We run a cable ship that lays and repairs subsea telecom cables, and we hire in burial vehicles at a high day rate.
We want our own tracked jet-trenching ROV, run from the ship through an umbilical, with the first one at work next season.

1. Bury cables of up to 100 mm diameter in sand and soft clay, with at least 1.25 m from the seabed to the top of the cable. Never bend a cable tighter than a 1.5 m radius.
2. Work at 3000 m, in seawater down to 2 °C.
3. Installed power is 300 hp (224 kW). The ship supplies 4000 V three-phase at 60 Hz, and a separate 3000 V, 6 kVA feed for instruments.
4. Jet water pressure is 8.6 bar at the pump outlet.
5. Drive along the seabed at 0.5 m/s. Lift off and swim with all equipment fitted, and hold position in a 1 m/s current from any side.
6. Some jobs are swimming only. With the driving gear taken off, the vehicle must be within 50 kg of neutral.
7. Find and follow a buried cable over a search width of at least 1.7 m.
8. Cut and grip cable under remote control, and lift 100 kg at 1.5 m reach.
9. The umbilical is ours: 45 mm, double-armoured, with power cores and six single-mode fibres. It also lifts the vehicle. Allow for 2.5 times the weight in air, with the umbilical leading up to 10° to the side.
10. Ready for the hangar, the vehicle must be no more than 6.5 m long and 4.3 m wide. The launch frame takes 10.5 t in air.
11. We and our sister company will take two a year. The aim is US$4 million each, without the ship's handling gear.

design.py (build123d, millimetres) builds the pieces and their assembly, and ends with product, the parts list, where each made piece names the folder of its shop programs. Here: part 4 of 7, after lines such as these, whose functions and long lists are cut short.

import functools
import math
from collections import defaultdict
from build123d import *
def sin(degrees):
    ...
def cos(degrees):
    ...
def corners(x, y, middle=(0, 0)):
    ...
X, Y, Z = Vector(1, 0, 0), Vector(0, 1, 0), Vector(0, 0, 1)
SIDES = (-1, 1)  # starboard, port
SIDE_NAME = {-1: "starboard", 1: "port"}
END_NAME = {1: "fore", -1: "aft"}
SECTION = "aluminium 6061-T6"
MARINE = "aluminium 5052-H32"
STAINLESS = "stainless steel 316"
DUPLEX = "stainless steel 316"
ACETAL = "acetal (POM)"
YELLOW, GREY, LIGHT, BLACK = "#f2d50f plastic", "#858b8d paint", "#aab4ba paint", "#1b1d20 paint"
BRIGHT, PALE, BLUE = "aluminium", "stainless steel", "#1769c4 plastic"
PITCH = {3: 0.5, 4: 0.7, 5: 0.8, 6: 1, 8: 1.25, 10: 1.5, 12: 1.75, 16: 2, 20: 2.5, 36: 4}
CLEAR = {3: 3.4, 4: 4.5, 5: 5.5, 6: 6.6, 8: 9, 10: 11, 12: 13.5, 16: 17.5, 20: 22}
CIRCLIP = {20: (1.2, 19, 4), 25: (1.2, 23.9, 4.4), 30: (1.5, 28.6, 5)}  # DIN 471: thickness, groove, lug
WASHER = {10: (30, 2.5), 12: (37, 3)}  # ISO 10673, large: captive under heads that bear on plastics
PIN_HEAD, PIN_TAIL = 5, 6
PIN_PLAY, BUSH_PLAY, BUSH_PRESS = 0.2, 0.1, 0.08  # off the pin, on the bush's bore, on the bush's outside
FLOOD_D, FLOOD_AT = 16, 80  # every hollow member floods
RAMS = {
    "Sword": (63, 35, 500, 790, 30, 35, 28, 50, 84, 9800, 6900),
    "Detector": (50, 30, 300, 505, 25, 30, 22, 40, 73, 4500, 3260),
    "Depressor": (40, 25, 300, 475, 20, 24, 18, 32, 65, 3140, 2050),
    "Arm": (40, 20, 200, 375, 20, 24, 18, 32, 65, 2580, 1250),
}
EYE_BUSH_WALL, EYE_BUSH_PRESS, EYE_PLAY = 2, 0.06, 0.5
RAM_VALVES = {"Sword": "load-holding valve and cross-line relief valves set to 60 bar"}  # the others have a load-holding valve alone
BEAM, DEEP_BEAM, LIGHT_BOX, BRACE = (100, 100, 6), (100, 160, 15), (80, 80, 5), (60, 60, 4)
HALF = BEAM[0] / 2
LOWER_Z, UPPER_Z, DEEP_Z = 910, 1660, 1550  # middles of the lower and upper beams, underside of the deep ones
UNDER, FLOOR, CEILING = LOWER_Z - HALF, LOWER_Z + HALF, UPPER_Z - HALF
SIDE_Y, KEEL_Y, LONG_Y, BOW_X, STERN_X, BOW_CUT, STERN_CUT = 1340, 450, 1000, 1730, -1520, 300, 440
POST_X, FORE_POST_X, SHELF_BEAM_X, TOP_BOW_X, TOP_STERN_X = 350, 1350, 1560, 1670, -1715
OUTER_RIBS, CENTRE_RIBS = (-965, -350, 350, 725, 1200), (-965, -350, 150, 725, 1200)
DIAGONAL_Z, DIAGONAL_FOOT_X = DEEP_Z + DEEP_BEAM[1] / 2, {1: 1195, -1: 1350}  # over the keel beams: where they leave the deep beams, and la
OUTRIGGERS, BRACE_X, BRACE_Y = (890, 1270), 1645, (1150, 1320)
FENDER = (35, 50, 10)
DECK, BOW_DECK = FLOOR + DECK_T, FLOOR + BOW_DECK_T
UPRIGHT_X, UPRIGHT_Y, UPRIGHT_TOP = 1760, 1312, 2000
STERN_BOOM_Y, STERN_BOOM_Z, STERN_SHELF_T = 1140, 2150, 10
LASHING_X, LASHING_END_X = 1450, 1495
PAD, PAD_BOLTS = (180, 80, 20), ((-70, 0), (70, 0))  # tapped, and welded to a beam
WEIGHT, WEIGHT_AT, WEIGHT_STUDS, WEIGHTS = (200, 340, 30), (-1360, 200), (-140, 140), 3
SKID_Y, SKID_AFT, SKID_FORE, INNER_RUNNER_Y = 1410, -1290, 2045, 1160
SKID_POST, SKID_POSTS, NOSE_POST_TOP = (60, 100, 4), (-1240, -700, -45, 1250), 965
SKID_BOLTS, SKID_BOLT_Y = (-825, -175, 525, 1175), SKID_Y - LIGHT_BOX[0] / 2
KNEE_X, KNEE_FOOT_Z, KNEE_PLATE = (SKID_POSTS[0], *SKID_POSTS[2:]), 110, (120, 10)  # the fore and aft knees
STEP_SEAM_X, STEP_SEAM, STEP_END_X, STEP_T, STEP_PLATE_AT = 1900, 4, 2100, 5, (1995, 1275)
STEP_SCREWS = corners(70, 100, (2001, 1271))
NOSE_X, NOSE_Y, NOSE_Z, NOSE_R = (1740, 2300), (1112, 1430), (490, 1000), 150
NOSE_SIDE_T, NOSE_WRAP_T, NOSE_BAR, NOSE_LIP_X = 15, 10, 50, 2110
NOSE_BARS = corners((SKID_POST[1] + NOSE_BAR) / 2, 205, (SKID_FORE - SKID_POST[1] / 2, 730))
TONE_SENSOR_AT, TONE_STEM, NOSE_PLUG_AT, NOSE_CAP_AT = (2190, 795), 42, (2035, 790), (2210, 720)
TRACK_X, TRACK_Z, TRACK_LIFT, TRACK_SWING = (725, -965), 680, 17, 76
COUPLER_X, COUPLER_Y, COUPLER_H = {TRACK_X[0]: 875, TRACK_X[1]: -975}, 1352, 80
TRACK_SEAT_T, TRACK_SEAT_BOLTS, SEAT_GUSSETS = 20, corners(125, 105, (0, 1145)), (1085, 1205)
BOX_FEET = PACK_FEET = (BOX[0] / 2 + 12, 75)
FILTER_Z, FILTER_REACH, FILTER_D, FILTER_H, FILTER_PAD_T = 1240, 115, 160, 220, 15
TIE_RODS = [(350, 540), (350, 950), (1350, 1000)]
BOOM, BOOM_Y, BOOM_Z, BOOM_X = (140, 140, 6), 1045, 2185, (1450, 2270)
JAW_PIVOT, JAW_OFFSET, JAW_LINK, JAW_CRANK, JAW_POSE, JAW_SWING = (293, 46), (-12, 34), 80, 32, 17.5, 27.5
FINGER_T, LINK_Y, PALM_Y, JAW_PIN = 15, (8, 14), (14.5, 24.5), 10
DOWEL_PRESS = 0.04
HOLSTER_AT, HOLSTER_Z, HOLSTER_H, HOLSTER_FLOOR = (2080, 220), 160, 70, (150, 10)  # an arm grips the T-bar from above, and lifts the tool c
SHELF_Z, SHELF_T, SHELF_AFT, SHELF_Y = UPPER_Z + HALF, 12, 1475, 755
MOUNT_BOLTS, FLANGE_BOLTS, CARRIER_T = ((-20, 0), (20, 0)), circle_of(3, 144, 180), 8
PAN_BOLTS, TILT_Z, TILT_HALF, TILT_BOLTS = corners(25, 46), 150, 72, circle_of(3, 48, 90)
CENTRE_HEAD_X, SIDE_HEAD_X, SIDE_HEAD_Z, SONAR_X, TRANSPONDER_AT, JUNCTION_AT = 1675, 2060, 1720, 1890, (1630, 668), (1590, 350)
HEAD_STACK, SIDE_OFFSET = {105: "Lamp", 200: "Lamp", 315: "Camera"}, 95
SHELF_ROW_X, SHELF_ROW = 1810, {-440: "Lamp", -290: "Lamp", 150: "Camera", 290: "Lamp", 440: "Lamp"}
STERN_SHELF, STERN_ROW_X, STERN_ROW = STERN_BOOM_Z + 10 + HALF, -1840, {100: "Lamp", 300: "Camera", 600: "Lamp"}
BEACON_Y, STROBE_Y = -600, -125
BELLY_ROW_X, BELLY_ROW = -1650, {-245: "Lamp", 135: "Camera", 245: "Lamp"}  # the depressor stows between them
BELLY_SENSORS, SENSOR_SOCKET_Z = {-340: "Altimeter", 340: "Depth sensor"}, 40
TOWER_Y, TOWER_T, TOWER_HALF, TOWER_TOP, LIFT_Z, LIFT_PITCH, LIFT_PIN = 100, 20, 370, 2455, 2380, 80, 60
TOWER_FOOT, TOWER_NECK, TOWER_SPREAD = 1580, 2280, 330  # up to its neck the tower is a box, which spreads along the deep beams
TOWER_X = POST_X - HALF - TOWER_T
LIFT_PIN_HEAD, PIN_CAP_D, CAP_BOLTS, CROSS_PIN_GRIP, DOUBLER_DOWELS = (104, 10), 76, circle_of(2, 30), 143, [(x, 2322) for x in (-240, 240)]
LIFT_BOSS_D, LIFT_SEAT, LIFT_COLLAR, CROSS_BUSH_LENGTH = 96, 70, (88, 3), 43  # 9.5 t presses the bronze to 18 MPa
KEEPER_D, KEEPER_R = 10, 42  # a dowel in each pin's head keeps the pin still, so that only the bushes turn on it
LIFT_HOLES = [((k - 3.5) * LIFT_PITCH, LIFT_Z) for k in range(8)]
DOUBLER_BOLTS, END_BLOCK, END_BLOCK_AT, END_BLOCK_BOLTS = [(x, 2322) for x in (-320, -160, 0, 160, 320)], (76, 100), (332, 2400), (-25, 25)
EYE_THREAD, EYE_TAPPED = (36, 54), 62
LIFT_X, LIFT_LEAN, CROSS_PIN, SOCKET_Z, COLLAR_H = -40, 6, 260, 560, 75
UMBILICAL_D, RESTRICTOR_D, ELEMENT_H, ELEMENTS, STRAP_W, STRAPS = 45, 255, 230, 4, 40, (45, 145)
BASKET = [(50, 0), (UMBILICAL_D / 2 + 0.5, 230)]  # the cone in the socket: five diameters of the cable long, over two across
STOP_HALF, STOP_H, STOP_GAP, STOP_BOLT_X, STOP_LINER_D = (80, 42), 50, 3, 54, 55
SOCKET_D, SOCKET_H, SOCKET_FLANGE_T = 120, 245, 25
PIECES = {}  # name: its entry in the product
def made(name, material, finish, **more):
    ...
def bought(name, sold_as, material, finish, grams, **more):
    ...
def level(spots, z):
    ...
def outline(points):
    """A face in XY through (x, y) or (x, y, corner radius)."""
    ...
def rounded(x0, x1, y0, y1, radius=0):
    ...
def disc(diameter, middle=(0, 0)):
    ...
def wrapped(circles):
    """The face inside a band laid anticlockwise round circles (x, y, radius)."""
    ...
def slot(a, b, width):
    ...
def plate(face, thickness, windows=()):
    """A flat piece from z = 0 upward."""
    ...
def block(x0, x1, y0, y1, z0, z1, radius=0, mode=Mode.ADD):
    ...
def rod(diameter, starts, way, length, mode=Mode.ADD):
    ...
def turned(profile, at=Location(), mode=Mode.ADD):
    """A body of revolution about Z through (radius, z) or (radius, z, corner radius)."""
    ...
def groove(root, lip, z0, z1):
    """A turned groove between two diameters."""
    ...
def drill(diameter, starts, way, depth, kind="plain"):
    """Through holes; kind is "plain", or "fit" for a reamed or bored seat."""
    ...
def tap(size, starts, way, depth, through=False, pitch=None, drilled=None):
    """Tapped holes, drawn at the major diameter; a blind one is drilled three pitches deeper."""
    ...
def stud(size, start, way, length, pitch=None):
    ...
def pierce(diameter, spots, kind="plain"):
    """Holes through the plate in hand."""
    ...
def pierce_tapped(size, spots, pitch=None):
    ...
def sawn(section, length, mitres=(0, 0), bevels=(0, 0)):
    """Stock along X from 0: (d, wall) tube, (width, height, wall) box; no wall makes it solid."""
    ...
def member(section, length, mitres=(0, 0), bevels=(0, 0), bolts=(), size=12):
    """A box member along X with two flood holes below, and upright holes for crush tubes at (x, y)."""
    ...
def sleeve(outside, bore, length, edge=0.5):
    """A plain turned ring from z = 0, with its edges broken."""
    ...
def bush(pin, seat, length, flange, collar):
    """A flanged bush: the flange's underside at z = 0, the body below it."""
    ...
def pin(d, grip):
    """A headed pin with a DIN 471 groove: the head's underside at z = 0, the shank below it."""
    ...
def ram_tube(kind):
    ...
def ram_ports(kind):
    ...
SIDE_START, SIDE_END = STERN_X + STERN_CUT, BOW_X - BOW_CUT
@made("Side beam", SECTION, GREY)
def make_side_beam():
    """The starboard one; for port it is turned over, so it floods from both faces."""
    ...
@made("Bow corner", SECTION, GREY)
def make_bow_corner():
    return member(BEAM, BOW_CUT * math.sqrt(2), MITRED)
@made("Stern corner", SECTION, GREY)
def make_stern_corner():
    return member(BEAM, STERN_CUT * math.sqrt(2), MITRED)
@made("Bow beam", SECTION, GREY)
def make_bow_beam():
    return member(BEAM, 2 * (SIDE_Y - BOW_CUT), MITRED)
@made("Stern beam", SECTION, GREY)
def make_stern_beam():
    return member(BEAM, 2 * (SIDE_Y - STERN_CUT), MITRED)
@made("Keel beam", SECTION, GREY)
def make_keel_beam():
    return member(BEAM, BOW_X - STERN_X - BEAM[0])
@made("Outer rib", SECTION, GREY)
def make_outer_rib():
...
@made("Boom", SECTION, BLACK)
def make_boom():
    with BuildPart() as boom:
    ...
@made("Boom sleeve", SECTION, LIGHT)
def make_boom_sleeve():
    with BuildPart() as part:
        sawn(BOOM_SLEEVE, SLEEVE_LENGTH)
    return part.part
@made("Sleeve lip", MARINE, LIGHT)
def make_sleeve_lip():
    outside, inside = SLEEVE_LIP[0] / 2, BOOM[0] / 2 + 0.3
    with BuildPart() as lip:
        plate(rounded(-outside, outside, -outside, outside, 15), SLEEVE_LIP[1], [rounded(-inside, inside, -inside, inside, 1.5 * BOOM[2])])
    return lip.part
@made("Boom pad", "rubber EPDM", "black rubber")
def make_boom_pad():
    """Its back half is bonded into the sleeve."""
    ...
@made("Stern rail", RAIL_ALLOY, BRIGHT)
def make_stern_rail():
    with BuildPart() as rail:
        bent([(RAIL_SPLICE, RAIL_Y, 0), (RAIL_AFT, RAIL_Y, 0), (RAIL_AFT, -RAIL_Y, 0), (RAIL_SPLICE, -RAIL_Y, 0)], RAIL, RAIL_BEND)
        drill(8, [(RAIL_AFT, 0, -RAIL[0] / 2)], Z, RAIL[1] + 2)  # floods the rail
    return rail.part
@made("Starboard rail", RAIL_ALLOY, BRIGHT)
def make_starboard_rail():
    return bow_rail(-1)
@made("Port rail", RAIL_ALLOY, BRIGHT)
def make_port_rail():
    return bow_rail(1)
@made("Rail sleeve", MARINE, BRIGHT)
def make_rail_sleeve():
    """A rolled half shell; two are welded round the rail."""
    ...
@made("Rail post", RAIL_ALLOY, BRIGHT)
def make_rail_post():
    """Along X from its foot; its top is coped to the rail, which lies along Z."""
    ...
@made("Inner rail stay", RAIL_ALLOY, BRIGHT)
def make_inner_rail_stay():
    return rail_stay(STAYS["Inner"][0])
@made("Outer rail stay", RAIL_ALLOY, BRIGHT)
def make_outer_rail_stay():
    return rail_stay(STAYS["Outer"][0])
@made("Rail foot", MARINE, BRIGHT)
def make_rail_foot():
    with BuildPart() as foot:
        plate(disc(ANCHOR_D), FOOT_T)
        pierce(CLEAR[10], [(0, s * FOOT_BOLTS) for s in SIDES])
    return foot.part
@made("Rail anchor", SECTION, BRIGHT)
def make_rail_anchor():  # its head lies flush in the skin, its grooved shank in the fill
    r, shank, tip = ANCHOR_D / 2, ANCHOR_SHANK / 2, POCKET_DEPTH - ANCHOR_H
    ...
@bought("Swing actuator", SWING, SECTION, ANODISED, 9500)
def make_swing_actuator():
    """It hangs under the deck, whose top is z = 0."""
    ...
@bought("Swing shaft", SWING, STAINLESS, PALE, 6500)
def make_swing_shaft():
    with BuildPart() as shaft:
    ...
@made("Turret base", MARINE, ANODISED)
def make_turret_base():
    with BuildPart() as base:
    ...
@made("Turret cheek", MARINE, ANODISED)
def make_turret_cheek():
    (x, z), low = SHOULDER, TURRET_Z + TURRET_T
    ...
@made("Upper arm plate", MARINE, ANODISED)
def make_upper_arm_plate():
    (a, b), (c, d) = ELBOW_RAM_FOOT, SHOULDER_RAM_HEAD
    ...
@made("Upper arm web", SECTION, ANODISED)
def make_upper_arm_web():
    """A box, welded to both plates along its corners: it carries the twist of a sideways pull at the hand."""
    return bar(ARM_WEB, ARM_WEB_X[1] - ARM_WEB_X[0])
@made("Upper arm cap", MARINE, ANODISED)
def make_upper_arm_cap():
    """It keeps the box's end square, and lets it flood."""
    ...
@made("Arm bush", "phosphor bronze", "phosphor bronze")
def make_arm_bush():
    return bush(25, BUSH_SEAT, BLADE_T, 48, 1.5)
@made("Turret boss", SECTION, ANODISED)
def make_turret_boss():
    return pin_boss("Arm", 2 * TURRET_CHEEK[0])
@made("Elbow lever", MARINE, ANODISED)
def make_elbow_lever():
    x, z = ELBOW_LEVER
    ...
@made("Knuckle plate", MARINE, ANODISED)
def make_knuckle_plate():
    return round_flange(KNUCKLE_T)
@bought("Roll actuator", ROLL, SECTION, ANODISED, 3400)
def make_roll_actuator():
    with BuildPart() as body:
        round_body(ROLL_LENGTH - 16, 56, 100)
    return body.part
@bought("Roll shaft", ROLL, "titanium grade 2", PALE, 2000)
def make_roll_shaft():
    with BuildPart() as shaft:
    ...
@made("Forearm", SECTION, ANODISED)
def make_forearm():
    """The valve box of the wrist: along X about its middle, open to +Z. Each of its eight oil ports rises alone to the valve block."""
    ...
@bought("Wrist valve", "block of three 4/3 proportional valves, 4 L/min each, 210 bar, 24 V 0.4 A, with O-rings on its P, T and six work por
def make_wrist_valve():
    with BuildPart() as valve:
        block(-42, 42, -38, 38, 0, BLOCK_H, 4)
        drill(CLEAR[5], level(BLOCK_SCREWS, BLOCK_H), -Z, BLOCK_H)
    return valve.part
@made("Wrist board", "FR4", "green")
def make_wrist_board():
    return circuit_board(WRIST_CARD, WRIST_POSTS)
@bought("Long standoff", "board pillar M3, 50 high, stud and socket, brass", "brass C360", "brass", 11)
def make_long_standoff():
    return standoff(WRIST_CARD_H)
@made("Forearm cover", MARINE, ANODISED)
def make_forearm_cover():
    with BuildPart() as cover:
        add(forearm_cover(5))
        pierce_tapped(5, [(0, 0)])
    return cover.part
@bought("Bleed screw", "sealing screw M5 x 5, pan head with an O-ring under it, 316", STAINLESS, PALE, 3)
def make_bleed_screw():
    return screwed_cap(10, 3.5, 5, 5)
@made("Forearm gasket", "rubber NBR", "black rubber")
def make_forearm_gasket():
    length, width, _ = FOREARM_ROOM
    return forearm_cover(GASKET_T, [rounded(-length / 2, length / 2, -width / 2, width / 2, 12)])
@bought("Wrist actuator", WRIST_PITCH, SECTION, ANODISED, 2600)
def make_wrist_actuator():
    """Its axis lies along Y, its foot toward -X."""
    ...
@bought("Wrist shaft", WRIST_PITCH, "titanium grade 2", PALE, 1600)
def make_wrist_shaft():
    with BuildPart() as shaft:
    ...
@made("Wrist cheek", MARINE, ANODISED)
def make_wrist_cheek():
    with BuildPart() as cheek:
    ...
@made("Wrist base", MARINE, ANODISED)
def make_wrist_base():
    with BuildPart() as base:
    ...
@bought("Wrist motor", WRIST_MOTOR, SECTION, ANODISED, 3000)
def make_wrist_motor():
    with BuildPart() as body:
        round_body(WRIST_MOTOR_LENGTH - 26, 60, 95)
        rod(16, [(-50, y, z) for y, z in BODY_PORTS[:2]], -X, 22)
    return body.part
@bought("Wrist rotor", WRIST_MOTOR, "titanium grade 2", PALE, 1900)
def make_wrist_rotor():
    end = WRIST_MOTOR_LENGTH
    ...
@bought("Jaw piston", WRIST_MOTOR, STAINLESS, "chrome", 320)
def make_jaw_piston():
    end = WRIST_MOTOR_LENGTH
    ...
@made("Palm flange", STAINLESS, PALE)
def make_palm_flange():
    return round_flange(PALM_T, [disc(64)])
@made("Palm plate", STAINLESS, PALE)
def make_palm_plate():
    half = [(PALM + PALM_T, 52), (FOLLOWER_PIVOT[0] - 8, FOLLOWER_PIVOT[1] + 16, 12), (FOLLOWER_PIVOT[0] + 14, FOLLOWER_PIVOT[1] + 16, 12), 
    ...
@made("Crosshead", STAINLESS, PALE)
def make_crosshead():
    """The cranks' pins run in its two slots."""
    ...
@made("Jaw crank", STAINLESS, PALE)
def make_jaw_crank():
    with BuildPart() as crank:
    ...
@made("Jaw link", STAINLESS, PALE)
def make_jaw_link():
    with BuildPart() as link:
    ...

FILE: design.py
@made("Finger", STAINLESS, PALE)
def make_finger():
    """Drawn about the crank's pin; its grip has a vee for a tool's handle."""
    grip = 0.3 - JAW_PIVOT[1] - JAW_LINK * sin(JAW_POSE - JAW_SWING)
    edge = [(-28, 48, 12), (2, 52, 20), (100, grip + 14, 4), (100, grip), (76, grip), (62, grip + 11, 2), (48, grip), (20, grip, 4), (-14, -10, 12)]
    with BuildPart() as finger:
        plate(outline(edge), FINGER_T)
        pierce(JAW_PIN + 0.1, [(0, 0), JAW_OFFSET], "fit")
    return finger.part


@made("Pin 25x119", DUPLEX, PALE)
def make_pin_25x119():
    return pin(25, 119)


@made("Pin 20x119", DUPLEX, PALE)
def make_pin_20x119():
    return pin(20, 119)


@made("Pin 25x85", DUPLEX, PALE)
def make_pin_25x85():
    return pin(25, 85)


@made("Pin 20x57", DUPLEX, PALE)
def make_pin_20x57():
    return pin(20, 57)


@made("Holster", SECTION, GREY)
def make_holster():
    return bar(BOOM, HOLSTER_H)


PORCH_Z, PORCH_X = HOLSTER_Z - HOLSTER_FLOOR[1], BOW_X - LIGHT_BOX[0] / 2


@made("Holster floor", MARINE, GREY)
def make_holster_floor():
    half = HOLSTER_FLOOR[0] / 2
    with BuildPart() as floor:
        plate(rounded(-half, half, -half, half, 12), HOLSTER_FLOOR[1])
        pierce(FLOOD_D, corners(40, 52))
    return floor.part


@made("Porch post", SECTION, GREY)
def make_porch_post():
    return member(LIGHT_BOX, UNDER - PORCH_Z)


@made("Porch beam", SECTION, GREY)
def make_porch_beam():
    return member(LIGHT_BOX, HOLSTER_AT[0] + HOLSTER_FLOOR[0] / 2 - PORCH_X)


def hand_tool(head):
    """A tool that stands in its holster, with a T-bar for the jaw."""
    with BuildPart() as tool:
        block(-60, 60, -60, 60, 0, 150, 14)
        extrude(Plane.XZ.location * outline(head), amount=32, both=True)
        top = max(p[1] for p in head)
        rod(19, [(0, 0, top - 25)], Z, 73)
        rod(19, [(0, -55, top + 48)], Y, 110)
        rod(18, [(-50, y, 138) for y in (-46, 46)], Z, 30)
    return tool.part


@bought("Cable cutter", "hydraulic cable cutter, anvil type, to 101 mm, with intensifier and T-bar", STAINLESS, "#3a3d40 paint", 32000)
def make_cable_cutter():
    return hand_tool([(-35, 150), (130, 150, 20), (130, 200), (20, 200, 45), (20, 305, 45), (130, 305), (130, 360, 20), (-70, 360, 30), (-70, 230)])


@bought("Cable gripper", "hydraulic cable gripper, 15 to 100 mm, 20 t line pull, with T-bar", STAINLESS, "#1d1f21 paint", 38000)
def make_cable_gripper():
    return hand_tool([(-35, 150), (60, 150), (165, 200, 30), (165, 222), (40, 215, 40), (40, 315, 40), (165, 322), (165, 345, 15), (50, 400, 40), (-80, 380, 40), (-80, 240)])


# ---------------------------------------------------------------- instruments


def row_bolts(x, row):
    return [(x + a, y) for y in row for a, _ in MOUNT_BOLTS]


def flange_bolts(x, y):
    return [(x + a, y + b) for a, b in FLANGE_BOLTS]


@made("Bow shelf", MARINE, "#3c4144 paint")
def make_bow_shelf():
    half = [(SHELF_AFT, SHELF_Y, 20), (1715, SHELF_Y, 40), (1715, 530, 20), (1870, 490, 30), (SONAR_X + 95, 90, 60)]
    with BuildPart() as shelf:
        plate(outline([*[(x, -y, r) for x, y, r in half], *reversed(half)]), SHELF_T, [disc(104, (SONAR_X, 0))])
        pierce(CLEAR[8], row_bolts(SHELF_ROW_X, SHELF_ROW) + [(CENTRE_HEAD_X + b, a) for a, b in PAN_BOLTS])
        pierce_tapped(8, flange_bolts(SONAR_X, 0) + [p for at in both_sides([TRANSPONDER_AT]) for p in flange_bolts(*at)])
        pierce_tapped(8, [p for at in both_sides([JUNCTION_AT]) for p in corners(*BOX_FEET[::-1], at)])
    return shelf.part


@made("Stern shelf", MARINE, GREY)
def make_stern_shelf():
    with BuildPart() as shelf:
        plate(rounded(STERN_ROW_X - 105, TOP_STERN_X + 25, -750, 750, 30), STERN_SHELF_T)
        pierce(CLEAR[8], row_bolts(STERN_ROW_X, STERN_ROW))
        pierce_tapped(8, flange_bolts(STERN_ROW_X, BEACON_Y) + flange_bolts(STERN_ROW_X, STROBE_Y))
    return shelf.part


@made("Belly shelf", MARINE, GREY)
def make_belly_shelf():
    with BuildPart() as shelf:
        plate(rounded(BELLY_ROW_X - 50, STERN_X + 25, -390, 390, 30), STERN_SHELF_T)
        pierce(CLEAR[8], row_bolts(BELLY_ROW_X, BELLY_ROW | BELLY_SENSORS))
    return shelf.part


UPRIGHT_FACE, BRACKET_HALF = UPRIGHT_X + LIGHT_BOX[0] / 2, 26
BRACKET_TOP = ((UPRIGHT_FACE, 1945), (2095, 1815))


@made("Camera bracket", MARINE, LIGHT)
def make_camera_bracket():
    low = SIDE_HEAD_Z + 10
    with BuildPart() as bracket:
        plate(outline([(UPRIGHT_FACE, 1770), (SIDE_HEAD_X - 62, low), (BRACKET_TOP[1][0], low), *reversed(BRACKET_TOP)]), 6, [disc(52, (1862, 1862)), disc(26, (1955, 1802))])
    return bracket.part


@made("Bracket back", MARINE, LIGHT)
def make_bracket_back():
    with BuildPart() as back:
        plate(rounded(6, 316, -BRACKET_HALF, BRACKET_HALF), 6, [slot((x, 0), (x + 50, 0), 28) for x in (60, 180)])
    return back.part


@made("Bracket pad", MARINE, LIGHT)
def make_bracket_pad():
    with BuildPart() as pad:
        plate(disc(132), 10)
        pierce(CLEAR[8], PAN_BOLTS)
    return pad.part


PAN_TILT = "pan and tilt servo, two gear motors, 40 N m, worm drives with position feedback, 3000 m, 24 V 40 W"


@bought("Pan base", PAN_TILT, SECTION, BLACK, 2200)
def make_pan_base():
    with BuildPart() as base:
        turned([(0, 0), (63, 0), (63, 60, 8), (25.05, 60), (25.05, 15), (0, 15)])
        tap(8, level(PAN_BOLTS, 0), Z, 16)
        rod(18, [(-50, 0, 32)], -X, 32)
    return base.part


@bought("Pan head", PAN_TILT, SECTION, BLACK, 4200)
def make_pan_head():
    with BuildPart() as head:
        turned([(0, 16), (25, 16), (25, 61), (48, 61), (48, 90), (36, 105), (36, TILT_Z), (0, TILT_Z)])
        rod(100, [(0, -58, TILT_Z)], Y, 116)
        rod(30.1, [(0, -58, TILT_Z)], Y, 116, Mode.SUBTRACT)
    return head.part


@bought("Tilt shaft", PAN_TILT, STAINLESS, PALE, 1300)
def make_tilt_shaft():
    with BuildPart() as shaft:
        rod(30, [(0, -59, TILT_Z)], Y, 118)
        for s in SIDES:
            rod(66, [(0, s * 59, TILT_Z)], Y * s, TILT_HALF - 59)
            tap(6, [(x, s * TILT_HALF, TILT_Z + z) for x, z in TILT_BOLTS], Y * -s, TILT_HALF - 59, through=True)
    return shaft.part


def instrument_carrier(offsets):
    with BuildPart() as carrier:
        plate(rounded(-38, 38, -38, max(offsets) + 20, 16), CARRIER_T)
        pierce(CLEAR[6], TILT_BOLTS)
        pierce(CLEAR[8], row_bolts(0, offsets))
    return carrier.part


@made("Short carrier", MARINE, BLACK)
def make_short_carrier():
    return instrument_carrier([SIDE_OFFSET])


@made("Tall carrier", MARINE, BLACK)
def make_tall_carrier():
    return instrument_carrier(HEAD_STACK)


INSTRUMENTS = {"Lamp": (42, 52, -95, 45, 100), "Camera": (54, 62, -150, 110, 150)}  # radius, height of its axis, back, head, front
LAMP, CAMERA = "subsea lamp, 120 V 250 W, dimmable, 3000 m, with glass port", "subsea colour zoom camera, 3000 m, 24 V 12 W, with glass port"


def instrument(kind):
    """It looks along X, and stands on its boss at z = 0."""
    r, axis, back, head, _ = INSTRUMENTS[kind]
    with BuildPart() as body:
        turned([(0, back - 25), (10, back - 25), (10, back), (r - 4, back, 8), (r - 4, head), (0, head)], facing((0, 0, axis), X))
        rod(2 * r - 4, [(back + 30, 0, axis)], X, 12)  # the band that locks its rear cap
        block(-34, 34, -14, 14, 0, axis)
        tap(8, level(MOUNT_BOLTS, 0), Z, 14)
    return body.part


def instrument_head(kind):
    r, axis, _, head, front = INSTRUMENTS[kind]
    with BuildPart() as part:
        turned([(0, head), (r, head), (r, front, 3), (r - 10, front), (r - 13, front - 8), (0, front - 8)], facing((0, 0, axis), X))
    return part.part


@bought("Lamp", LAMP, SECTION, BRIGHT, 1400)
def make_lamp():
    return instrument("Lamp")


@bought("Lamp head", LAMP, SECTION, "#1f5fc0 paint", 500)
def make_lamp_head():
    r, axis, _, head, _ = INSTRUMENTS["Lamp"]
    with BuildPart() as finned:
        add(instrument_head("Lamp"))
        for x in range(head + 8, head + 40, 12):
            turned([(r - 4, x), (r + 1, x), (r + 1, x + 5), (r - 4, x + 5)], facing((0, 0, axis), X), Mode.SUBTRACT)
    return finned.part


@bought("Camera", CAMERA, "titanium grade 2", PALE, 3600)
def make_camera():
    return instrument("Camera")


@bought("Camera head", CAMERA, ACETAL, "#24406e plastic", 400)
def make_camera_head():
    return instrument_head("Camera")


def hung_sensor(radius, length):
    """It hangs by its base, with its socket on +X."""
    with BuildPart() as sensor:
        turned([(0, 0), (radius, 0), (radius, length, 5), (0, length)])
        rod(18, [(0, 0, SENSOR_SOCKET_Z)], X, 60)
        tap(8, level(MOUNT_BOLTS, 0), Z, 14)
    return sensor.part


@bought("Altimeter", "echo-sounding altimeter, 500 kHz, 0.3 to 50 m, 3000 m, 24 V 2 W, RS485", SECTION, BLACK, 1100)
def make_altimeter():
    return hung_sensor(35, 160)


@bought("Depth sensor", "depth sensor, 400 bar, 0.01 %, 24 V 1 W, RS485", SECTION, BLACK, 650)
def make_depth_sensor():
    return hung_sensor(30, 110)


def flanged(profile, below=()):
    """An upright instrument on a three-hole flange."""
    with BuildPart() as part:
        turned([*(below or [(0, 0)]), (85, 0), (85, 10), *profile])
        drill(CLEAR[8], level(FLANGE_BOLTS, 10), -Z, 10)
    return part.part


def capped(radius, z0, z1):
    with BuildPart() as part:
        turned([(0, z0), (radius, z0), (radius, z1, radius * 0.4), (0, z1)])
    return part.part


SONAR, TRANSPONDER = "scanning sonar, 675 kHz, 3000 m, 24 V 12 W", "acoustic navigation transponder, 3000 m, 24 V 5 W"


@bought("Sonar", SONAR, SECTION, BRIGHT, 3000)
def make_sonar():
    return flanged([(50, 10), (50, 110), (0, 110)], [(0, -135), (10, -135), (10, -110), (50, -110), (50, 0)])


@bought("Sonar head", SONAR, "polyurethane", "#1b56b8 plastic", 600)
def make_sonar_head():
    return capped(50, 110, 180)


@bought("Transponder", TRANSPONDER, SECTION, "#8d949b paint", 15000)
def make_transponder():
    with BuildPart() as part:
        add(flanged([(58, 10), (58, 340), (62, 340), (62, 360), (58, 360), (58, 480), (62, 480), (62, 500), (58, 500), (58, 680), (0, 680)]))
        rod(20, [(50, 0, 60)], X, 32)
    return part.part


@bought("Transducer", TRANSPONDER, "polyurethane", "black rubber", 1800)
def make_transducer():
    return capped(62, 680, 830)


@bought("Radio beacon", "recovery radio beacon, 3000 m, with its own cells and pressure switch", SECTION, BLACK, 2400)
def make_radio_beacon():
    return flanged([(32, 10), (32, 260, 10), (5, 260), (5, 330), (0, 330)])


@bought("Strobe", "recovery strobe, 3000 m, with its own cells and pressure switch", ACETAL, "#eceeee plastic", 1900)
def make_strobe():
    return flanged([(40, 10), (40, 230, 25), (0, 230)])


# ---------------------------------------------------------------- lift point


def end_block_bolts():
    return [(s * END_BLOCK_AT[0], END_BLOCK_AT[1] + z) for s in SIDES for z in END_BLOCK_BOLTS]


@made("Lift tower", MARINE, GREY)
def make_lift_tower():
    half = [(TOWER_X, TOWER_FOOT), (TOWER_X, TOWER_NECK), (TOWER_HALF, TOWER_NECK, 15), (TOWER_HALF, TOWER_TOP, 15)]
    with BuildPart() as tower:
        plate(outline([*half, *[(-x, *rest) for x, *rest in reversed(half)]]), TOWER_T, [slot((0, 1820), (0, 2020), 280)])
        pierce(LIFT_PIN, LIFT_HOLES, "fit")
        pierce(12, DOUBLER_DOWELS, "fit")
        pierce(CLEAR[20], end_block_bolts())
        pierce_tapped(12, DOUBLER_BOLTS)
    return tower.part


@made("Tower end", MARINE, GREY)
def make_tower_end():
    """It laps the deep beam's side, and takes the side lead: 3 g at 10 degrees stresses the tower's welds to 50 MPa."""
    half = [(TOWER_SPREAD, TOWER_FOOT, 15), (TOWER_SPREAD, DEEP_Z + DEEP_BEAM[1] + 20, 60), (TOWER_Y + 2 * TOWER_T, TOWER_NECK, 10)]
    with BuildPart() as end:
        plate(outline([*half, *[(-y, *rest) for y, *rest in reversed(half)]]), TOWER_T, [slot((0, 1890), (0, 2050), 140)])
    return end.part


@made("Tower floor", MARINE, GREY)
def make_tower_floor():
    """It closes the box under the gimbal, and leads the pin's side thrust to both ends."""
    with BuildPart() as floor:
        plate(rounded(-TOWER_X, TOWER_X, -TOWER_Y, TOWER_Y, 12), TOWER_T, [disc(50, (s * 170, 0)) for s in SIDES])
    return floor.part


@made("Lift doubler", STAINLESS, PALE)
def make_lift_doubler():
    with BuildPart() as doubler:
        plate(rounded(-TOWER_HALF, TOWER_HALF, 2295, TOWER_TOP, 15), TOWER_T)
        pierce(LIFT_PIN, LIFT_HOLES, "fit")
        pierce(KEEPER_D + 0.5, [(x, z - KEEPER_R) for x, z in LIFT_HOLES])
        pierce(12 - DOWEL_PRESS, DOUBLER_DOWELS, "fit")
        pierce(CLEAR[20], end_block_bolts())
        pierce(CLEAR[12], DOUBLER_BOLTS)
    return doubler.part


@made("Lift end block", STAINLESS, PALE)
def make_lift_end_block():
    with BuildPart() as part:
        sawn((*END_BLOCK, 0), 2 * TOWER_Y)
        for x, way in ((0, X), (2 * TOWER_Y, -X)):
            tap(20, [(x, 0, z) for z in END_BLOCK_BOLTS], way, 36)
        tap(EYE_THREAD[0], [(TOWER_Y, 0, END_BLOCK[1] / 2)], -Z, EYE_TAPPED)
    return part.part


@bought("Eye bolt", "swivel eye bolt M36 x 54, 7 t in any direction, breaking load 28 t, eye 72, alloy steel, zinc flake", "steel", PALE, 3300)
def make_eye_bolt():
    """Two on the lift beam carry 14 t; the same eye takes the chains at the four corners. Its swivel is drawn solid."""
    with BuildPart() as bolt:
        stud(EYE_THREAD[0], (0, 0, 0), -Z, EYE_THREAD[1])
        turned([(0, 0), (37.5, 0), (37.5, 12), (24, 34), (0, 34)])
        with Locations(Location((0, 0, 68), (90, 0, 0))):
            Torus(50.5, 14.5)
    return bolt.part


GIMBAL_Y, GIMBAL_X, FORK_X, FORK_R, WING_Z, TOE, TOE_R = (76, 96), (51, 71), (27.5, 47.5), 72, 115, 165, 17
PITCH_LIMIT = math.degrees(math.acos((TOWER_TOP - LIFT_Z) / math.hypot(WING_Z, GIMBAL_X[1])) - math.atan2(GIMBAL_X[1], WING_Z))
ROLL_LIMIT = math.degrees(math.asin((GIMBAL_Y[0] - TOE_R) / TOE))
NIPPLE_THREAD = (8, 1, 6)  # size, pitch, length


@made("Gimbal cheek", STAINLESS, PALE)
def make_gimbal_cheek():
    with BuildPart() as cheek:
        plate(outline([(-84, -84, 82), (84, -84, 82), (84, WING_Z, 5), (-84, WING_Z, 5)]), TOWER_T, [disc(LIFT_BOSS_D + 0.4)])
    return cheek.part


def lift_boss(half):
    """The seat for its bushes is bored to size after welding; grease enters between them."""
    (size, pitch, _), r = NIPPLE_THREAD, LIFT_BOSS_D / 2
    with BuildPart() as boss:
        add(sleeve(LIFT_BOSS_D, LIFT_SEAT - 0.8, 2 * half, 1))
        drill(LIFT_SEAT, [(0, 0, 2 * half)], -Z, 2 * half, "fit")
        tap(size, [(r, 0, half)], -X, r - LIFT_SEAT / 2 + 1, through=True, pitch=pitch)
    return boss.part


@made("Gimbal boss", STAINLESS, PALE)
def make_gimbal_boss():
    """It runs through both cheeks, and holds the halves of the lift pin in line."""
    return lift_boss(GIMBAL_Y[1])


@made("Fork boss", STAINLESS, PALE)
def make_fork_boss():
    return lift_boss(FORK_X[1])


@made("Lift bush", "phosphor bronze", "phosphor bronze")
def make_lift_bush():
    return bush(LIFT_PIN, LIFT_SEAT, GIMBAL_Y[1] - 4, *LIFT_COLLAR)


@made("Cross bush", "phosphor bronze", "phosphor bronze")
def make_cross_bush():
    return bush(LIFT_PIN, LIFT_SEAT, CROSS_BUSH_LENGTH, *LIFT_COLLAR)


@bought("Grease nipple", "grease nipple DIN 71412 A, M8 x 1, 316", STAINLESS, PALE, 5)
def make_grease_nipple():
    size, pitch, length = NIPPLE_THREAD
    with BuildPart() as nipple:
        with BuildSketch():
            RegularPolygon(4.5, 6, major_radius=False)
        extrude(amount=3)
        turned([(0, 3), (2.5, 3), (2.5, 6), (3.25, 7.5), (2, 10), (0, 10)])
        stud(size, (0, 0, 0), -Z, length, pitch)
    return nipple.part


@made("Gimbal lug", STAINLESS, PALE)
def make_gimbal_lug():
    """Its wings stop on the tower."""
    y, wing = GIMBAL_Y[0], TOWER_Y + TOWER_T
    half = [(y, 25), (y, WING_Z), (wing, WING_Z), (wing, WING_Z + 50, 10), (58, CROSS_PIN + 72, 56)]
    with BuildPart() as lug:
        plate(outline([*half, *[(-x, *rest) for x, *rest in reversed(half)]]), TOWER_T)
        pierce(LIFT_PIN, [(0, CROSS_PIN)], "fit")
        pierce(KEEPER_D + 0.5, [(0, CROSS_PIN - KEEPER_R)])
    return lug.part


@made("Socket fork", STAINLESS, PALE)
def make_socket_fork():
    """Its toe stops on the gimbal's cheeks."""
    with BuildSketch() as shape:
        add(wrapped([(0, CROSS_PIN - TOE, TOE_R), (0, CROSS_PIN, FORK_R)]))
        add(outline([(-FORK_R, CROSS_PIN), (FORK_R, CROSS_PIN), (86, SOCKET_Z), (-86, SOCKET_Z)]))
    with BuildPart() as fork:
        plate(shape.face(), TOWER_T, [disc(LIFT_BOSS_D + 0.4, (0, CROSS_PIN))])
    return fork.part


@made("Umbilical socket", STAINLESS, PALE)
def make_umbilical_socket():
    """The armour is spread and potted in its cone."""
    bore, r, t = BASKET[-1][0], SOCKET_D / 2, SOCKET_FLANGE_T
    with BuildPart() as socket:
        turned([*reversed(BASKET), (134, 0), (136, 2), (136, t - 2), (134, t), (r, t), (r, SOCKET_H - 1), (r - 1, SOCKET_H), (bore + 2, SOCKET_H), (bore, SOCKET_H - 2)])
    return socket.part


@bought("Socket resin", "socketing resin, poured", "resin", "#8a8f86 plastic", 1130)
def make_socket_resin():
    with BuildPart() as resin:
        turned([(UMBILICAL_D / 2, 0), *BASKET, (UMBILICAL_D / 2, BASKET[-1][1])])
    return resin.part


@made("Restrictor collar", ACETAL, "#4b4f55 plastic")
def make_restrictor_collar():
    return sleeve(RESTRICTOR_D + 5, SOCKET_D + 0.3, COLLAR_H, 2)


RESTRICTOR_Z = SOCKET_Z + SOCKET_FLANGE_T + COLLAR_H


@bought("Umbilical", "double-armoured umbilical, 45 mm, 4 kV power cores and six fibres: its last metre", "steel", "#3a3c3e paint", 7000)
def make_umbilical():
    with BuildPart() as tail:
        rod(UMBILICAL_D, [(0, 0, SOCKET_Z)], Z, RESTRICTOR_Z + ELEMENTS * ELEMENT_H + STOP_H + 30 - SOCKET_Z)
    return tail.part


@bought("Restrictor element", "bend restrictor element, split shell for 45 mm cable, 255 x 230", "polyurethane", "#f2c60d plastic", 6200)
def make_restrictor_element():
    r = RESTRICTOR_D / 2
    with BuildPart() as element:
        turned([(UMBILICAL_D / 2, 0), (r - 30, 0), (r, 6, 6), (r, ELEMENT_H - 6, 6), (r - 30, ELEMENT_H), (UMBILICAL_D / 2, ELEMENT_H)])
        for z in STRAPS:
            groove(RESTRICTOR_D - 8, RESTRICTOR_D + 2, z, z + STRAP_W)
    return element.part


@bought("Restrictor root", "bend restrictor end piece, split shell for 45 mm cable, 255 x 230, bored 121 for the socket", "polyurethane", "#f2c60d plastic", 5400)
def make_restrictor_root():
    with BuildPart() as root:
        add(make_restrictor_element())
        rod(SOCKET_D + 1, [(0, 0, 0)], Z, SOCKET_Z + SOCKET_H + 1 - RESTRICTOR_Z, Mode.SUBTRACT)
    return root.part


@made("Restrictor stop", ACETAL, "#4b4f55 plastic")
def make_restrictor_stop():
    """Two are bolted together round the liner, which they squeeze 0.3 on the armour."""
    (reach, back), face = STOP_HALF, STOP_GAP / 2
    with BuildPart() as stop:
        plate(outline([(-reach, face), (reach, face), (reach, back, 3), (-reach, back, 3)]), STOP_H, [disc(STOP_LINER_D - 0.6)])
        drill(CLEAR[12], [(s * STOP_BOLT_X, back, STOP_H / 2) for s in SIDES], -Y, back - face)
    return stop.part


@bought("Stop liner", f"slit rubber clamp insert for {UMBILICAL_D} mm cable, {STOP_LINER_D} across, {STOP_H} long", "rubber EPDM", "black rubber", 45)
def make_stop_liner():
    with BuildPart() as liner:
        plate(disc(STOP_LINER_D), STOP_H, [disc(UMBILICAL_D), rounded(0, STOP_LINER_D, -0.5, 0.5)])
    return liner.part


@bought("Restrictor strap", "endless rubber strap, 40 wide, 240 across when slack", "rubber EPDM", "#23252a rubber", 110)
def make_restrictor_strap():
    with BuildPart() as strap:
        plate(disc(RESTRICTOR_D - 2), STRAP_W, [disc(RESTRICTOR_D - 8)])  # as it lies stretched in its groove
    return strap.part


HALF_PIN = TOWER_Y + 2 * TOWER_T + 0.5


def lift_pin(length):
    """The head's underside at z = 0, the shank below it."""
    r, head, height = (LIFT_PIN - PIN_PLAY) / 2, LIFT_PIN_HEAD[0] / 2, LIFT_PIN_HEAD[1]
    turned([(0, -length), (r - 1, -length), (r, 1 - length), (r, 0), (head, 0), (head, height - 1), (head - 1, height), (0, height)])
    drill(KEEPER_D - DOWEL_PRESS, [(KEEPER_R, 0, height)], -Z, height, "fit")


@made("Bored lift pin", DUPLEX, PALE)
def make_bored_lift_pin():
    """The lift pin is in halves, so that it can be drawn inside the well and moved to another hole; a wire-locked bolt joins them."""
    with BuildPart() as half:
        lift_pin(HALF_PIN)
        drill(CLEAR[16], [(0, 0, LIFT_PIN_HEAD[1])], -Z, HALF_PIN + LIFT_PIN_HEAD[1])
    return half.part


@made("Tapped lift pin", DUPLEX, PALE)
def make_tapped_lift_pin():
    with BuildPart() as half:
        lift_pin(HALF_PIN)
        tap(16, [(0, 0, -HALF_PIN)], Z, 34)
    return half.part


@made("Cross pin", DUPLEX, PALE)
def make_cross_pin():
    with BuildPart() as cross:
        lift_pin(CROSS_PIN_GRIP)
        tap(10, level(CAP_BOLTS, -CROSS_PIN_GRIP), Z, 22)
    return cross.part


@made("Pin cap", STAINLESS, PALE)
def make_pin_cap():
    """Its two bolts are wired together."""
    with BuildPart() as cap:
        plate(disc(PIN_CAP_D), 6)
        pierce(CLEAR[10], CAP_BOLTS)
    return cap.part


# ---------------------------------------------------------------- assembly

AT = defaultdict(list)  # piece: the places of its copies
BODIES = defaultdict(list, frame=[])
ORDER, JOINS, JOINTS, LOOPS, COUPLES, DRIVES, TOOLS, DIGS, CABLES = [], [], [], [], [], [], [], [], []
PORTS = {}  # where a hose or lead ends: its body, point and direction
A4 = dict(material=STAINLESS, finish=PALE)


def place(point, x=X, z=Z):
    return Location(Plane(origin=point, x_dir=x, z_dir=z))


def facing(point, way, x=None):
    """For round pieces: their Z along way."""
    way = Vector(way).normalized()
    return place(point, x or (X - way * way.X if abs(way.X) < 0.99 else Y), way)


def upright(side, near, far, x=0, z=0):
    """For plates drawn in x and z that stand between two distances from the middle plane."""
    return place((x, far if side > 0 else -near, z), X, -Y)


def lying(side, z0, z1, x=0):
    """For plates drawn on the port side: turned over for starboard."""
    return place((x, 0, z0 if side > 0 else z1), X, Z * side)

class Bench:
    """Where copies are put: a frame of reference, the body that they belong to, and the steps so far."""

    def __init__(self, origin=Location(), body="frame", steps=ORDER):
        self.origin, self.body, self.steps = origin, body, steps

    def on(self, body=None, at=Location()):
        return Bench(self.origin * at, body or self.body, self.steps)

    def aside(self):
        return Bench(self.origin, self.body, [])

    def point(self, point):
        return [round(v, 3) for v in (self.origin * Location(Vector(point))).position]

    def way(self, way):
        return [round(v, 6) for v in (self.origin * Location(Vector(way).normalized())).position - self.origin.position]

    def add(self, name, at=Location(), **joins):
        AT[name].append(self.origin * at)
        copy = f"{name}-{len(AT[name])}"
        BODIES[self.body].append(copy)
        JOINS.extend([copy, other, how] for how, others in joins.items() for other in others)
        return copy

    def step(self, copies, come=Z, travel=300, path=None, **more):
        move = {"path": [[round(v * Vector(leg).length, 2) for v in self.way(leg)] for leg in path]} if path else {"from": self.way(come), "travel": travel}
        self.steps.append({"put": list(copies), **(more or (move if self.steps else {}))})

    def put(self, name, at=Location(), come=Z, travel=300, path=None, **joins):
        copy = self.add(name, at, **joins)
        self.step([copy], come, travel, path)
        return copy

    def bossed(self, name, side, near, far, boss, pins, come, travel, weld):
        """An upright plate with bosses that reach in to the eyes of its cylinders."""
        group = self.aside()
        copy = group.put(name, upright(side, near, far), weld=weld)
        group.step([group.add(boss, facing((x, side * near, z), Y * -side), weld=[copy]) for x, z in pins], Y * -side, 10)
        self.fit(group, f"{copy} and bosses", come, travel)
        return copy

    def fit(self, group, name, come=Z, travel=300, path=None):
        self.steps.append({"group": name, "steps": group.steps})
        self.step(["@" + name], come, travel, path)

    def standard(self, name, sold_as, places, come, travel, then=None, **entry):
        PIECES[name] = dict(bought=sold_as, **(entry or A4))
        copies = [self.add(name, at) for at in places]
        self.step(copies, come, travel, then and [come * travel, then])
        return copies

    def bolts(self, size, length, heads, out, then=None):
        return self.standard(f"Bolt M{size}x{length}", f"ISO4017 M{size}x{length}", [facing(p, out) for p in heads], out, length + 2, then)

    def screws(self, size, length, heads, out, travel=None):
        return self.standard(f"Screw M{size}x{length}", f"ISO4762 M{size}x{length}", [facing(p, out) for p in heads], out, travel or length + 2)

    def sunk_screws(self, size, length, heads, out):
        return self.standard(f"Sunk screw M{size}x{length}", f"ISO10642 M{size}x{length}", [facing(p, out) for p in heads], out, length + 2)

    def washered(self, size, length, heads, out):
        """Hexagon bolts with captive washers."""
        diameter, thickness = WASHER[size]
        sold_as = f"hexagon screw M{size} x {length} with captive washer {diameter} across, ISO 10644, A4"
        thread = {"male": True, "d": size, "pitch": PITCH[size], "from": [0, 0, 0], "to": [0, 0, thickness - length]}
        grams = round(size**2 * (length + 4 * size) / 160)
        return self.standard(f"Washer bolt M{size}x{length}", sold_as, [facing(p, out) for p in heads], out, length + 2, **A4, grams=grams, threads=[thread])

    def crush_tubes(self, size, length, feet, inside):
        self.step([self.add(f"Crush tube {size}x{length}", place(foot, Z, X), weld=[inside]) for foot in feet], Z, length + 2)

    def nuts(self, size, seats, out, travel=32):
        return self.standard(f"Nut M{size}", f"ISO7040 M{size}", [facing(p, out) for p in seats], out, travel)

    def studding(self, size, length, tops, come=Z):
        return self.standard(f"Studding M{size}x{length}", f"ROD M{size}x{length}", [place(p) for p in tops], come, length + 40)

    def pin(self, d, grip, middle, out, further=2):
        """A pin with its head toward out, and its circlip."""
        middle, (thickness, root, _) = Vector(middle), CIRCLIP[d]
        self.put(f"Pin {d}x{grip}", facing(middle + out * (grip / 2), out), out, grip + PIN_TAIL + further)
        sold_as = f"shaft circlip DIN 471 {d} x {thickness}, groove {root} x {thickness + 0.1:g}, stainless"
        seat = facing(middle - out * (grip / 2 + 0.35), -out)
        self.standard(f"Circlip {d}", sold_as, [seat], -out, 10, material="stainless spring steel 301", finish=PALE, grams=round(d * d / 250, 1), flexible=True)

    def dowels(self, d, length, ends, out, pressed_in):
        """They are driven in from the side of out, until their ends stand at these points."""
        copies = self.standard(f"Dowel {d}x{length}", f"ISO2338 {d}x{length}", [facing(Vector(end) - out * length, out) for end in ends], out, length + 2)
        JOINS.extend([copy, other, "press"] for copy in copies for other in pressed_in)

    def o_ring(self, bore, cord, middle, out, travel):
        return self.standard(f"O-ring {bore}x{cord}", f"ORING {bore}x{cord}", [facing(middle, out)], out, travel, material="rubber NBR", finish="black rubber")

    def port(self, name, point, way):
        PORTS[name] = (self.body, self.point(point), self.way(way))

    def ports(self, name, points, way):
        for line, point in zip("ABCDEFGH", points):
            self.port(f"{name} {line}", point, way)

    def wire(self, d, start, *ties, to):
        """A lead inside a box or pod; each end is a point and the way in which the lead leaves it."""
        ends = [[self.body, self.point(at), self.way(out * sign)] for (at, out), sign in ((start, 1), (to, -1))]
        CABLES.append({"d": d, "finish": LEAD, "through": [ends[0], *[[self.body, self.point(at)] for at in ties], ends[1]]})

    def joint(self, name, kind, moves, at, axis, span=None, **more):
        JOINTS.append({"name": name, "type": kind, "on": self.body, "moves": moves, "at": self.point(at), "axis": self.way(axis), **({"range": list(span)} if span else {}), **more})
        return self.on(moves)

    def hinge(self, name, at, axis, span=None, **more):
        return self.joint(name, "hinge", name, at, axis, span, **more)

    def slide(self, name, at, axis, span):
        return self.joint(name, "slide", name, at, axis, span)

    def loop(self, other, at, axis=Y, **more):
        LOOPS.append({"between": [self.body, other.body], "at": self.point(at), "axis": self.way(axis), **more})

    def ram(self, kind, name, foot, head, driven, ports, come, travel):
        """A cylinder from a pin of this body to a pin of the driven one; both pins lie along Y."""
        bore, stem, stroke, closed, d, width, *_, barrel_grams, rod_grams = RAMS[kind]
        sold_as = f"hydraulic cylinder {bore}/{stem} x {stroke}, subsea, with transducer and {RAM_VALVES.get(kind, 'load-holding valve')}, eye ends for {d} mm pins, 210 bar"
        PIECES[f"{kind} cylinder"] = dict(bought=sold_as, material=STAINLESS, finish=BLACK, grams=barrel_grams)
        PIECES[f"{kind} piston rod"] = dict(bought=sold_as, material=STAINLESS, finish="chrome", grams=rod_grams)
        line = Vector(head) - Vector(foot)
        along, out = line.normalized(), line.length - closed
        at = place(foot, along, along.cross(Y) * ports)
        barrel = self.hinge(name + " barrel", foot, Y)
        piston = barrel.slide(name + " rod", head, along, (round(-out, 1), round(stroke - out, 1)))
        piston.loop(driven, head)
        copies = [barrel.add(f"{kind} cylinder", at), piston.add(f"{kind} piston rod", at * Pos(out, 0, 0))]
        unit, bush_name = self.aside(), f"Eye bush {d}x{width}"
        unit.step(copies)
        PIECES[bush_name] = dict(bought=f"plain bush {d} x {d + 2 * EYE_BUSH_WALL} x {width}, bronze", material="phosphor bronze", finish="brass", grams=round(d * width / 16))
        eyes = zip((barrel, piston), (foot, head), copies)
        unit.step([body.add(bush_name, facing(Vector(eye) - Y * width / 2, Y), press=[copy]) for body, eye, copy in eyes], Y, width + 2)
        self.fit(unit, name, come, travel)
        barrel.on(at=at).ports(name, [(x, 0, ram_tube(kind) / 2 + 8) for x in ram_ports(kind)], Z)
        return copies


def drive(joint, by, rated, peak, speed, brake=False):
    """The brake of a hydraulic drive is its load-holding valve."""
    DRIVES.append({"joint": joint, "by": by, "rated": rated, "peak": peak, "speed": speed, "brake": brake})


ROV = Bench()


def weld_lower_frame():
    """Gives the members by name and place."""
    ring = [(SIDE_START, -SIDE_Y), (SIDE_END, -SIDE_Y), (BOW_X, BOW_CUT - SIDE_Y), (BOW_X, SIDE_Y - BOW_CUT), (SIDE_END, SIDE_Y), (SIDE_START, SIDE_Y), (STERN_X, SIDE_Y - STERN_CUT), (STERN_X, STERN_CUT - SIDE_Y)]
    keys = [("side", -1), ("corner", -1), "bow", ("corner", 1), ("side", 1), ("quarter", 1), "stern", ("quarter", -1)]
    names = ["Side beam", "Bow corner", "Bow beam", "Bow corner", "Side beam", "Stern corner", "Stern beam", "Stern corner"]
    m = {}
    for k, (key, name) in enumerate(zip(keys, names)):
        start, end = Vector(*ring[k], LOWER_Z), Vector(*ring[(k + 1) % 8], LOWER_Z)
        at = place(end, X, -Z) if key == ("side", 1) else place(start, end - start)
        m[key] = ROV.put(name, at, weld=[m[n] for n in (keys[k - 1], keys[(k + 1) % 8]) if n in m])
    for s in SIDES:
        ROV.crush_tubes(12, BEAM[1], [(x, s * SKID_BOLT_Y, UNDER) for x in SKID_BOLTS], m["side", s])
        m["keel", s] = ROV.put("Keel beam", Pos(STERN_X + HALF, s * KEEL_Y, LOWER_Z), weld=[m["bow"], m["stern"]])
        for x in OUTER_RIBS:
            m["rib", x, s] = ROV.put("Track rib" if x in TRACK_X else "Outer rib", place((x, s * (KEEL_Y + HALF), LOWER_Z), Y * s), weld=[m["keel", s], m["side", s]])
    for x in CENTRE_RIBS:
        m["rib", x] = ROV.put("Centre rib", place((x, HALF - KEEL_Y, LOWER_Z), Y), weld=[m["keel", s] for s in SIDES])
    for s in SIDES:
        for x in (-POST_X, POST_X):
            for y, under in ((KEEL_Y, "keel"), (SIDE_Y, "side")):
                m["post", x, s * y] = ROV.put("Main post", place((x, s * y, FLOOR), Z, Y * s), weld=[m[under, s]])
        for x, under in ((STERN_X, m["stern"]), (FORE_POST_X, m["keel", s])):
            m["post", x, s * KEEL_Y] = ROV.put("End post", place((x, s * KEEL_Y, FLOOR), Z, Y * s), weld=[under])
        m["brace", s] = ROV.put("Bow brace", place((BRACE_X, s * BRACE_Y[0], FLOOR), (0, s * sin(BRACE_LEAN), cos(BRACE_LEAN)), X * s), weld=[m["corner", s]])
        for x in TRACK_X:
            seat = ROV.put("Track seat", lying(s, UNDER - TRACK_SEAT_T, UNDER, x), -Z, weld=[m["rib", x, s], m["side", s]])
            gussets = [place((x, s * y + e * TRACK_SEAT_T / 2, UNDER), X * e, Y * -e) for y in SEAT_GUSSETS for e in SIDES]
            ROV.step([ROV.add("Seat gusset", at, weld=[seat, m["rib", x, s]]) for at in gussets], Z, 110)
        ROV.put("Side deck", lying(s, FLOOR, DECK), Z, 700, weld=[m["keel", s], m["side", s]])
        ROV.step([ROV.add("Bolting pad", Pos(x, s * COUPLER_Y, FLOOR), weld=[m["side", s]]) for x in COUPLER_X.values()], Z, 30)
        ROV.step([ROV.add("Bolting pad", Pos(x, s * KEEL_Y, UNDER - PAD[2]), weld=[m["keel", s]]) for x in KNEE_X], -Z, 30)
        ROV.put("Filter pad", place((POST_X + HALF, s * SIDE_Y, FILTER_Z), Z, X), X, 30, weld=[m["post", POST_X, s * SIDE_Y]])
    keels = [m["keel", s] for s in SIDES]
    ROV.put("Aft deck", Pos(0, 0, FLOOR), Z, 700, weld=keels)
    ROV.put("Fore deck", Pos(0, 0, FLOOR), Z, 700, weld=keels)
    m["bow deck"] = ROV.put("Bow deck", Pos(0, 0, FLOOR), Z, 700, weld=[m["bow"], *keels])
    return m


def weld_upper_frame(m):
    reach = SIDE_Y + HALF
    for e in SIDES:
        posts = [m["post", e * POST_X, s * y] for s in SIDES for y in (KEEL_Y, SIDE_Y)]
        m["deep", e] = ROV.put("Deep beam", place((e * POST_X, -reach, DEEP_Z + DEEP_BEAM[1] / 2), Y), weld=posts)
        ROV.crush_tubes(20, DEEP_BEAM[1], [(e * x, y, DEEP_Z) for x, y in both_sides(TIE_RODS) if x == POST_X], m["deep", e])
    for s in SIDES:
        for y, z in ((KEEL_Y, DIAGONAL_Z), (LONG_Y, UPPER_Z)):
            ROV.put("Middle girder", Pos(HALF - POST_X, s * y, z), weld=[m["deep", e] for e in SIDES])
        for e in SIDES:
            slope = diagonal_slope(e)
            at = place((e * (POST_X + HALF), s * KEEL_Y, DIAGONAL_Z), (e * cos(slope), 0, -sin(slope)), Y * -e)
            ROV.put(f"{END_NAME[e].capitalize()} diagonal", at, weld=[m["deep", e], m["keel", s]])
            m["girder", e, s] = ROV.put(f"{END_NAME[e].capitalize()} girder", place((e * (POST_X + HALF), s * LONG_Y, UPPER_Z), X * e), weld=[m["deep", e]])
            ROV.crush_tubes(20, BEAM[1], [(e * x, s * y, CEILING) for x, y in TIE_RODS if x != POST_X], m["girder", e, s])
            for x in OUTRIGGERS + (TOP_BOW_X,) * (e > 0):
                held = [m["girder", e, s]] + [m["brace", s]] * (x == TOP_BOW_X)
                m["outrigger", e * x, s] = ROV.put("Outrigger", place((e * x, s * (LONG_Y + HALF), UPPER_Z), Y * s), weld=held)
        m["fender", 0, s] = ROV.put("Long fender beam", Pos(-POST_X - HALF, s * (reach + HALF), UPPER_Z), weld=[m["deep", e] for e in SIDES])
        for e in SIDES:
            at = place((e * (OUTRIGGERS[0] - HALF), s * (reach + HALF), UPPER_Z), X * e)
            m["fender", e, s] = ROV.put("Short fender beam", at, weld=[m["outrigger", e * x, s] for x in OUTRIGGERS])
            ROV.put("Lashing lug", place((e * (OUTRIGGERS[1] + HALF), s * (reach + HALF), UPPER_Z), X * e), X * e, 30, weld=[m["fender", e, s]])
        m["upright", s] = ROV.put("Bow upright", place((UPRIGHT_X, s * UPRIGHT_Y, CEILING), Z, Y * s), X, weld=[m["outrigger", TOP_BOW_X, s]])
        ROV.put("Upright cap", Pos(UPRIGHT_X, s * UPRIGHT_Y, UPRIGHT_TOP), weld=[m["upright", s]])
    for x in (STERN_X, FORE_POST_X, SHELF_BEAM_X):
        held = [m["girder", 1 if x > 0 else -1, s] for s in SIDES] + [m["post", x, s * KEEL_Y] for s in SIDES if x != SHELF_BEAM_X]
        m["cross", x] = ROV.put("Cross beam", place((x, HALF - LONG_Y, UPPER_Z), Y), weld=held)
    transom = ROV.put("Transom", place((TOP_STERN_X, -STERN_BOOM_Y - HALF, UPPER_Z), Y), weld=[m["girder", -1, s] for s in SIDES])
    m["pads"], booms = [], []
    for s in SIDES:
        post = ROV.put("Boom post", place((TOP_STERN_X, s * STERN_BOOM_Y, UPPER_Z + HALF), Z, Y * s), weld=[transom])
        root = place((TOP_STERN_X + HALF, s * STERN_BOOM_Y, STERN_BOOM_Z), -X)
        booms.append(ROV.put("Boom", root, weld=[post]))
        m["pads"].append(cap_boom(ROV, root * Pos(BOOM_X[1] - BOOM_X[0], 0, 0), booms[-1]))
    m["stern bar"] = ROV.put("Stern bar", place((TOP_STERN_X, BOOM[0] / 2 - STERN_BOOM_Y, STERN_BOOM_Z + 10), Y), weld=booms)


def fit_fenders(m):
    for s in SIDES:
        y = s * (SIDE_Y + HALF + BEAM[0] + FENDER[0] / 2)
        ROV.put("Long fender", Pos(-POST_X - HALF, y, UPPER_Z), Y * s, 40, glue=[m["fender", 0, s]])
        for e in SIDES:
            ROV.put("Short fender", place((e * (OUTRIGGERS[0] - HALF), y, UPPER_Z), X * e), Y * s, 40, glue=[m["fender", e, s]])
    for add_pad in m["pads"]:
        add_pad(ROV)


def fit_lashing_eyes():
    ROV.step([ROV.add("Eye bolt", place((x, y, CEILING), X, -Z)) for x, y in corners(LASHING_X, SIDE_Y + BEAM[0])], -Z, EYE_THREAD[1] + 2)


def fit_skid(s):
    skid, low = ROV.aside(), BRACE[1] / 2
    runners = [skid.put("Runner", Pos(SKID_AFT, s * RUNNER_Y, low))]
    ties = [skid.put("Runner tie", place((x, s * (INNER_RUNNER_Y + low), low), Y * s), weld=runners) for x in (*SKID_POSTS, NOSE_POST_X)]
    runners.append(skid.put("Runner", Pos(SKID_AFT, s * INNER_RUNNER_Y, low), weld=ties))
    posts = [skid.put("Skid post", place((x, s * RUNNER_Y, BRACE[1]), Z, X), weld=runners[:1]) for x in SKID_POSTS]
    fronts = [skid.put("Nose post", place((NOSE_POST_X, s * y, BRACE[1]), Z, X), weld=[runner]) for y, runner in zip((RUNNER_Y, INNER_RUNNER_Y), runners)]
    top_rail = skid.put("Skid rail", Pos(SKID_AFT, s * SKID_BOLT_Y, SKID_RAIL_Z), weld=posts + fronts[:1])
    skid.crush_tubes(12, LIGHT_BOX[1], [(x, s * SKID_BOLT_Y, UNDER - LIGHT_BOX[1]) for x in SKID_BOLTS], top_rail)
    rising = Vector(0, -s * cos(KNEE_SLOPE), sin(KNEE_SLOPE))
    for x in KNEE_X:
        knee = skid.put("Skid knee", place((x, s * KNEE_FOOT_Y, KNEE_FOOT_Z), rising, X * s), rising, 60, weld=[posts[SKID_POSTS.index(x)]])
        skid.put("Knee plate", Pos(x, s * KEEL_Y, KNEE_TOP), Z, 30, weld=[knee])
    near, far = NOSE_Y[0] + NOSE_SIDE_T, NOSE_Y[1] - NOSE_SIDE_T
    for x, z in NOSE_BARS:
        skid.put("Nose bar", place((x, s * near, z), Y * s), X if x > NOSE_POST_X else -X, 60, weld=fronts)
    nose = skid.aside()
    wrap = nose.put("Nose wrap", upright(s, near, far))
    nose.put("Inner nose side", upright(s, NOSE_Y[0], near), Y * -s, 30, weld=[wrap])  # hot-gas welded
    nose.put("Outer nose side", upright(s, far, NOSE_Y[1]), Y * s, 30, weld=[wrap])
    tread = NOSE_Z[1] + STEP_T
    nose.put("Step tail", lying(s, NOSE_Z[1], tread), Z, 30, weld=[wrap])
    step = nose.put("Nose step", lying(s, NOSE_Z[1], tread), Z, 30)
    nose.put("Step plate", Pos(STEP_PLATE_AT[0], s * STEP_PLATE_AT[1], tread), Z, 30, weld=[step])
    nose.screws(6, 16, [(x, s * y, tread) for x, y in STEP_SCREWS], Z)
    for name, (x, z) in (("Tone sensor", TONE_SENSOR_AT), ("Nose plug", NOSE_PLUG_AT), ("Nose cap", NOSE_CAP_AT)):
        nose.put(name, facing((x, s * NOSE_Y[1], z), Y * s), Y * s, TONE_STEM + 5)
    nose.nuts(20, [(TONE_SENSOR_AT[0], s * far, TONE_SENSOR_AT[1])], Y * -s)
    skid.fit(nose, f"{SIDE_NAME[s]} nose", X, 600)
    for y, way in ((NOSE_Y[0], -s), (NOSE_Y[1], s)):
        skid.washered(10, 35, [(x, s * y, z) for x, z in NOSE_BARS], Y * way)
    ROV.fit(skid, f"{SIDE_NAME[s]} skid", path=[(0, 0, -2), (0, s * 700, 0)])
    ROV.bolts(12, 200, [(x, s * SKID_BOLT_Y, FLOOR) for x in SKID_BOLTS], Z)
    ROV.nuts(12, [(x, s * SKID_BOLT_Y, UNDER - LIGHT_BOX[1]) for x in SKID_BOLTS], -Z)
    ROV.bolts(12, 25, [(x + a, s * KEEL_Y, KNEE_TOP) for x in KNEE_X for a, _ in PAD_BOLTS], -Z)


def hang(spots, length, top, bottom):
    """Studs through a deck, with a nut above, and a washer and nut under what they carry."""
    ROV.studding(20, length, level(spots, top + 30), -Z)
    ROV.nuts(20, level(spots, top), Z)
    ROV.step([ROV.add("Tie washer", Pos(x, y, bottom - 6)) for x, y in spots], -Z, 110)
    ROV.nuts(20, level(spots, bottom - 6), -Z, 110)


def fit_trim_weights():
    """Under the stern; they are changed with the tools."""
    for k in range(WEIGHTS):
        ROV.step([ROV.add("Trim weight", Pos(x, y, FLOOR - (k + 1) * WEIGHT[2])) for x, y in both_sides([WEIGHT_AT])], -Z, 150)
    hang(weight_studs(), 230, DECK, FLOOR - WEIGHTS * WEIGHT[2])
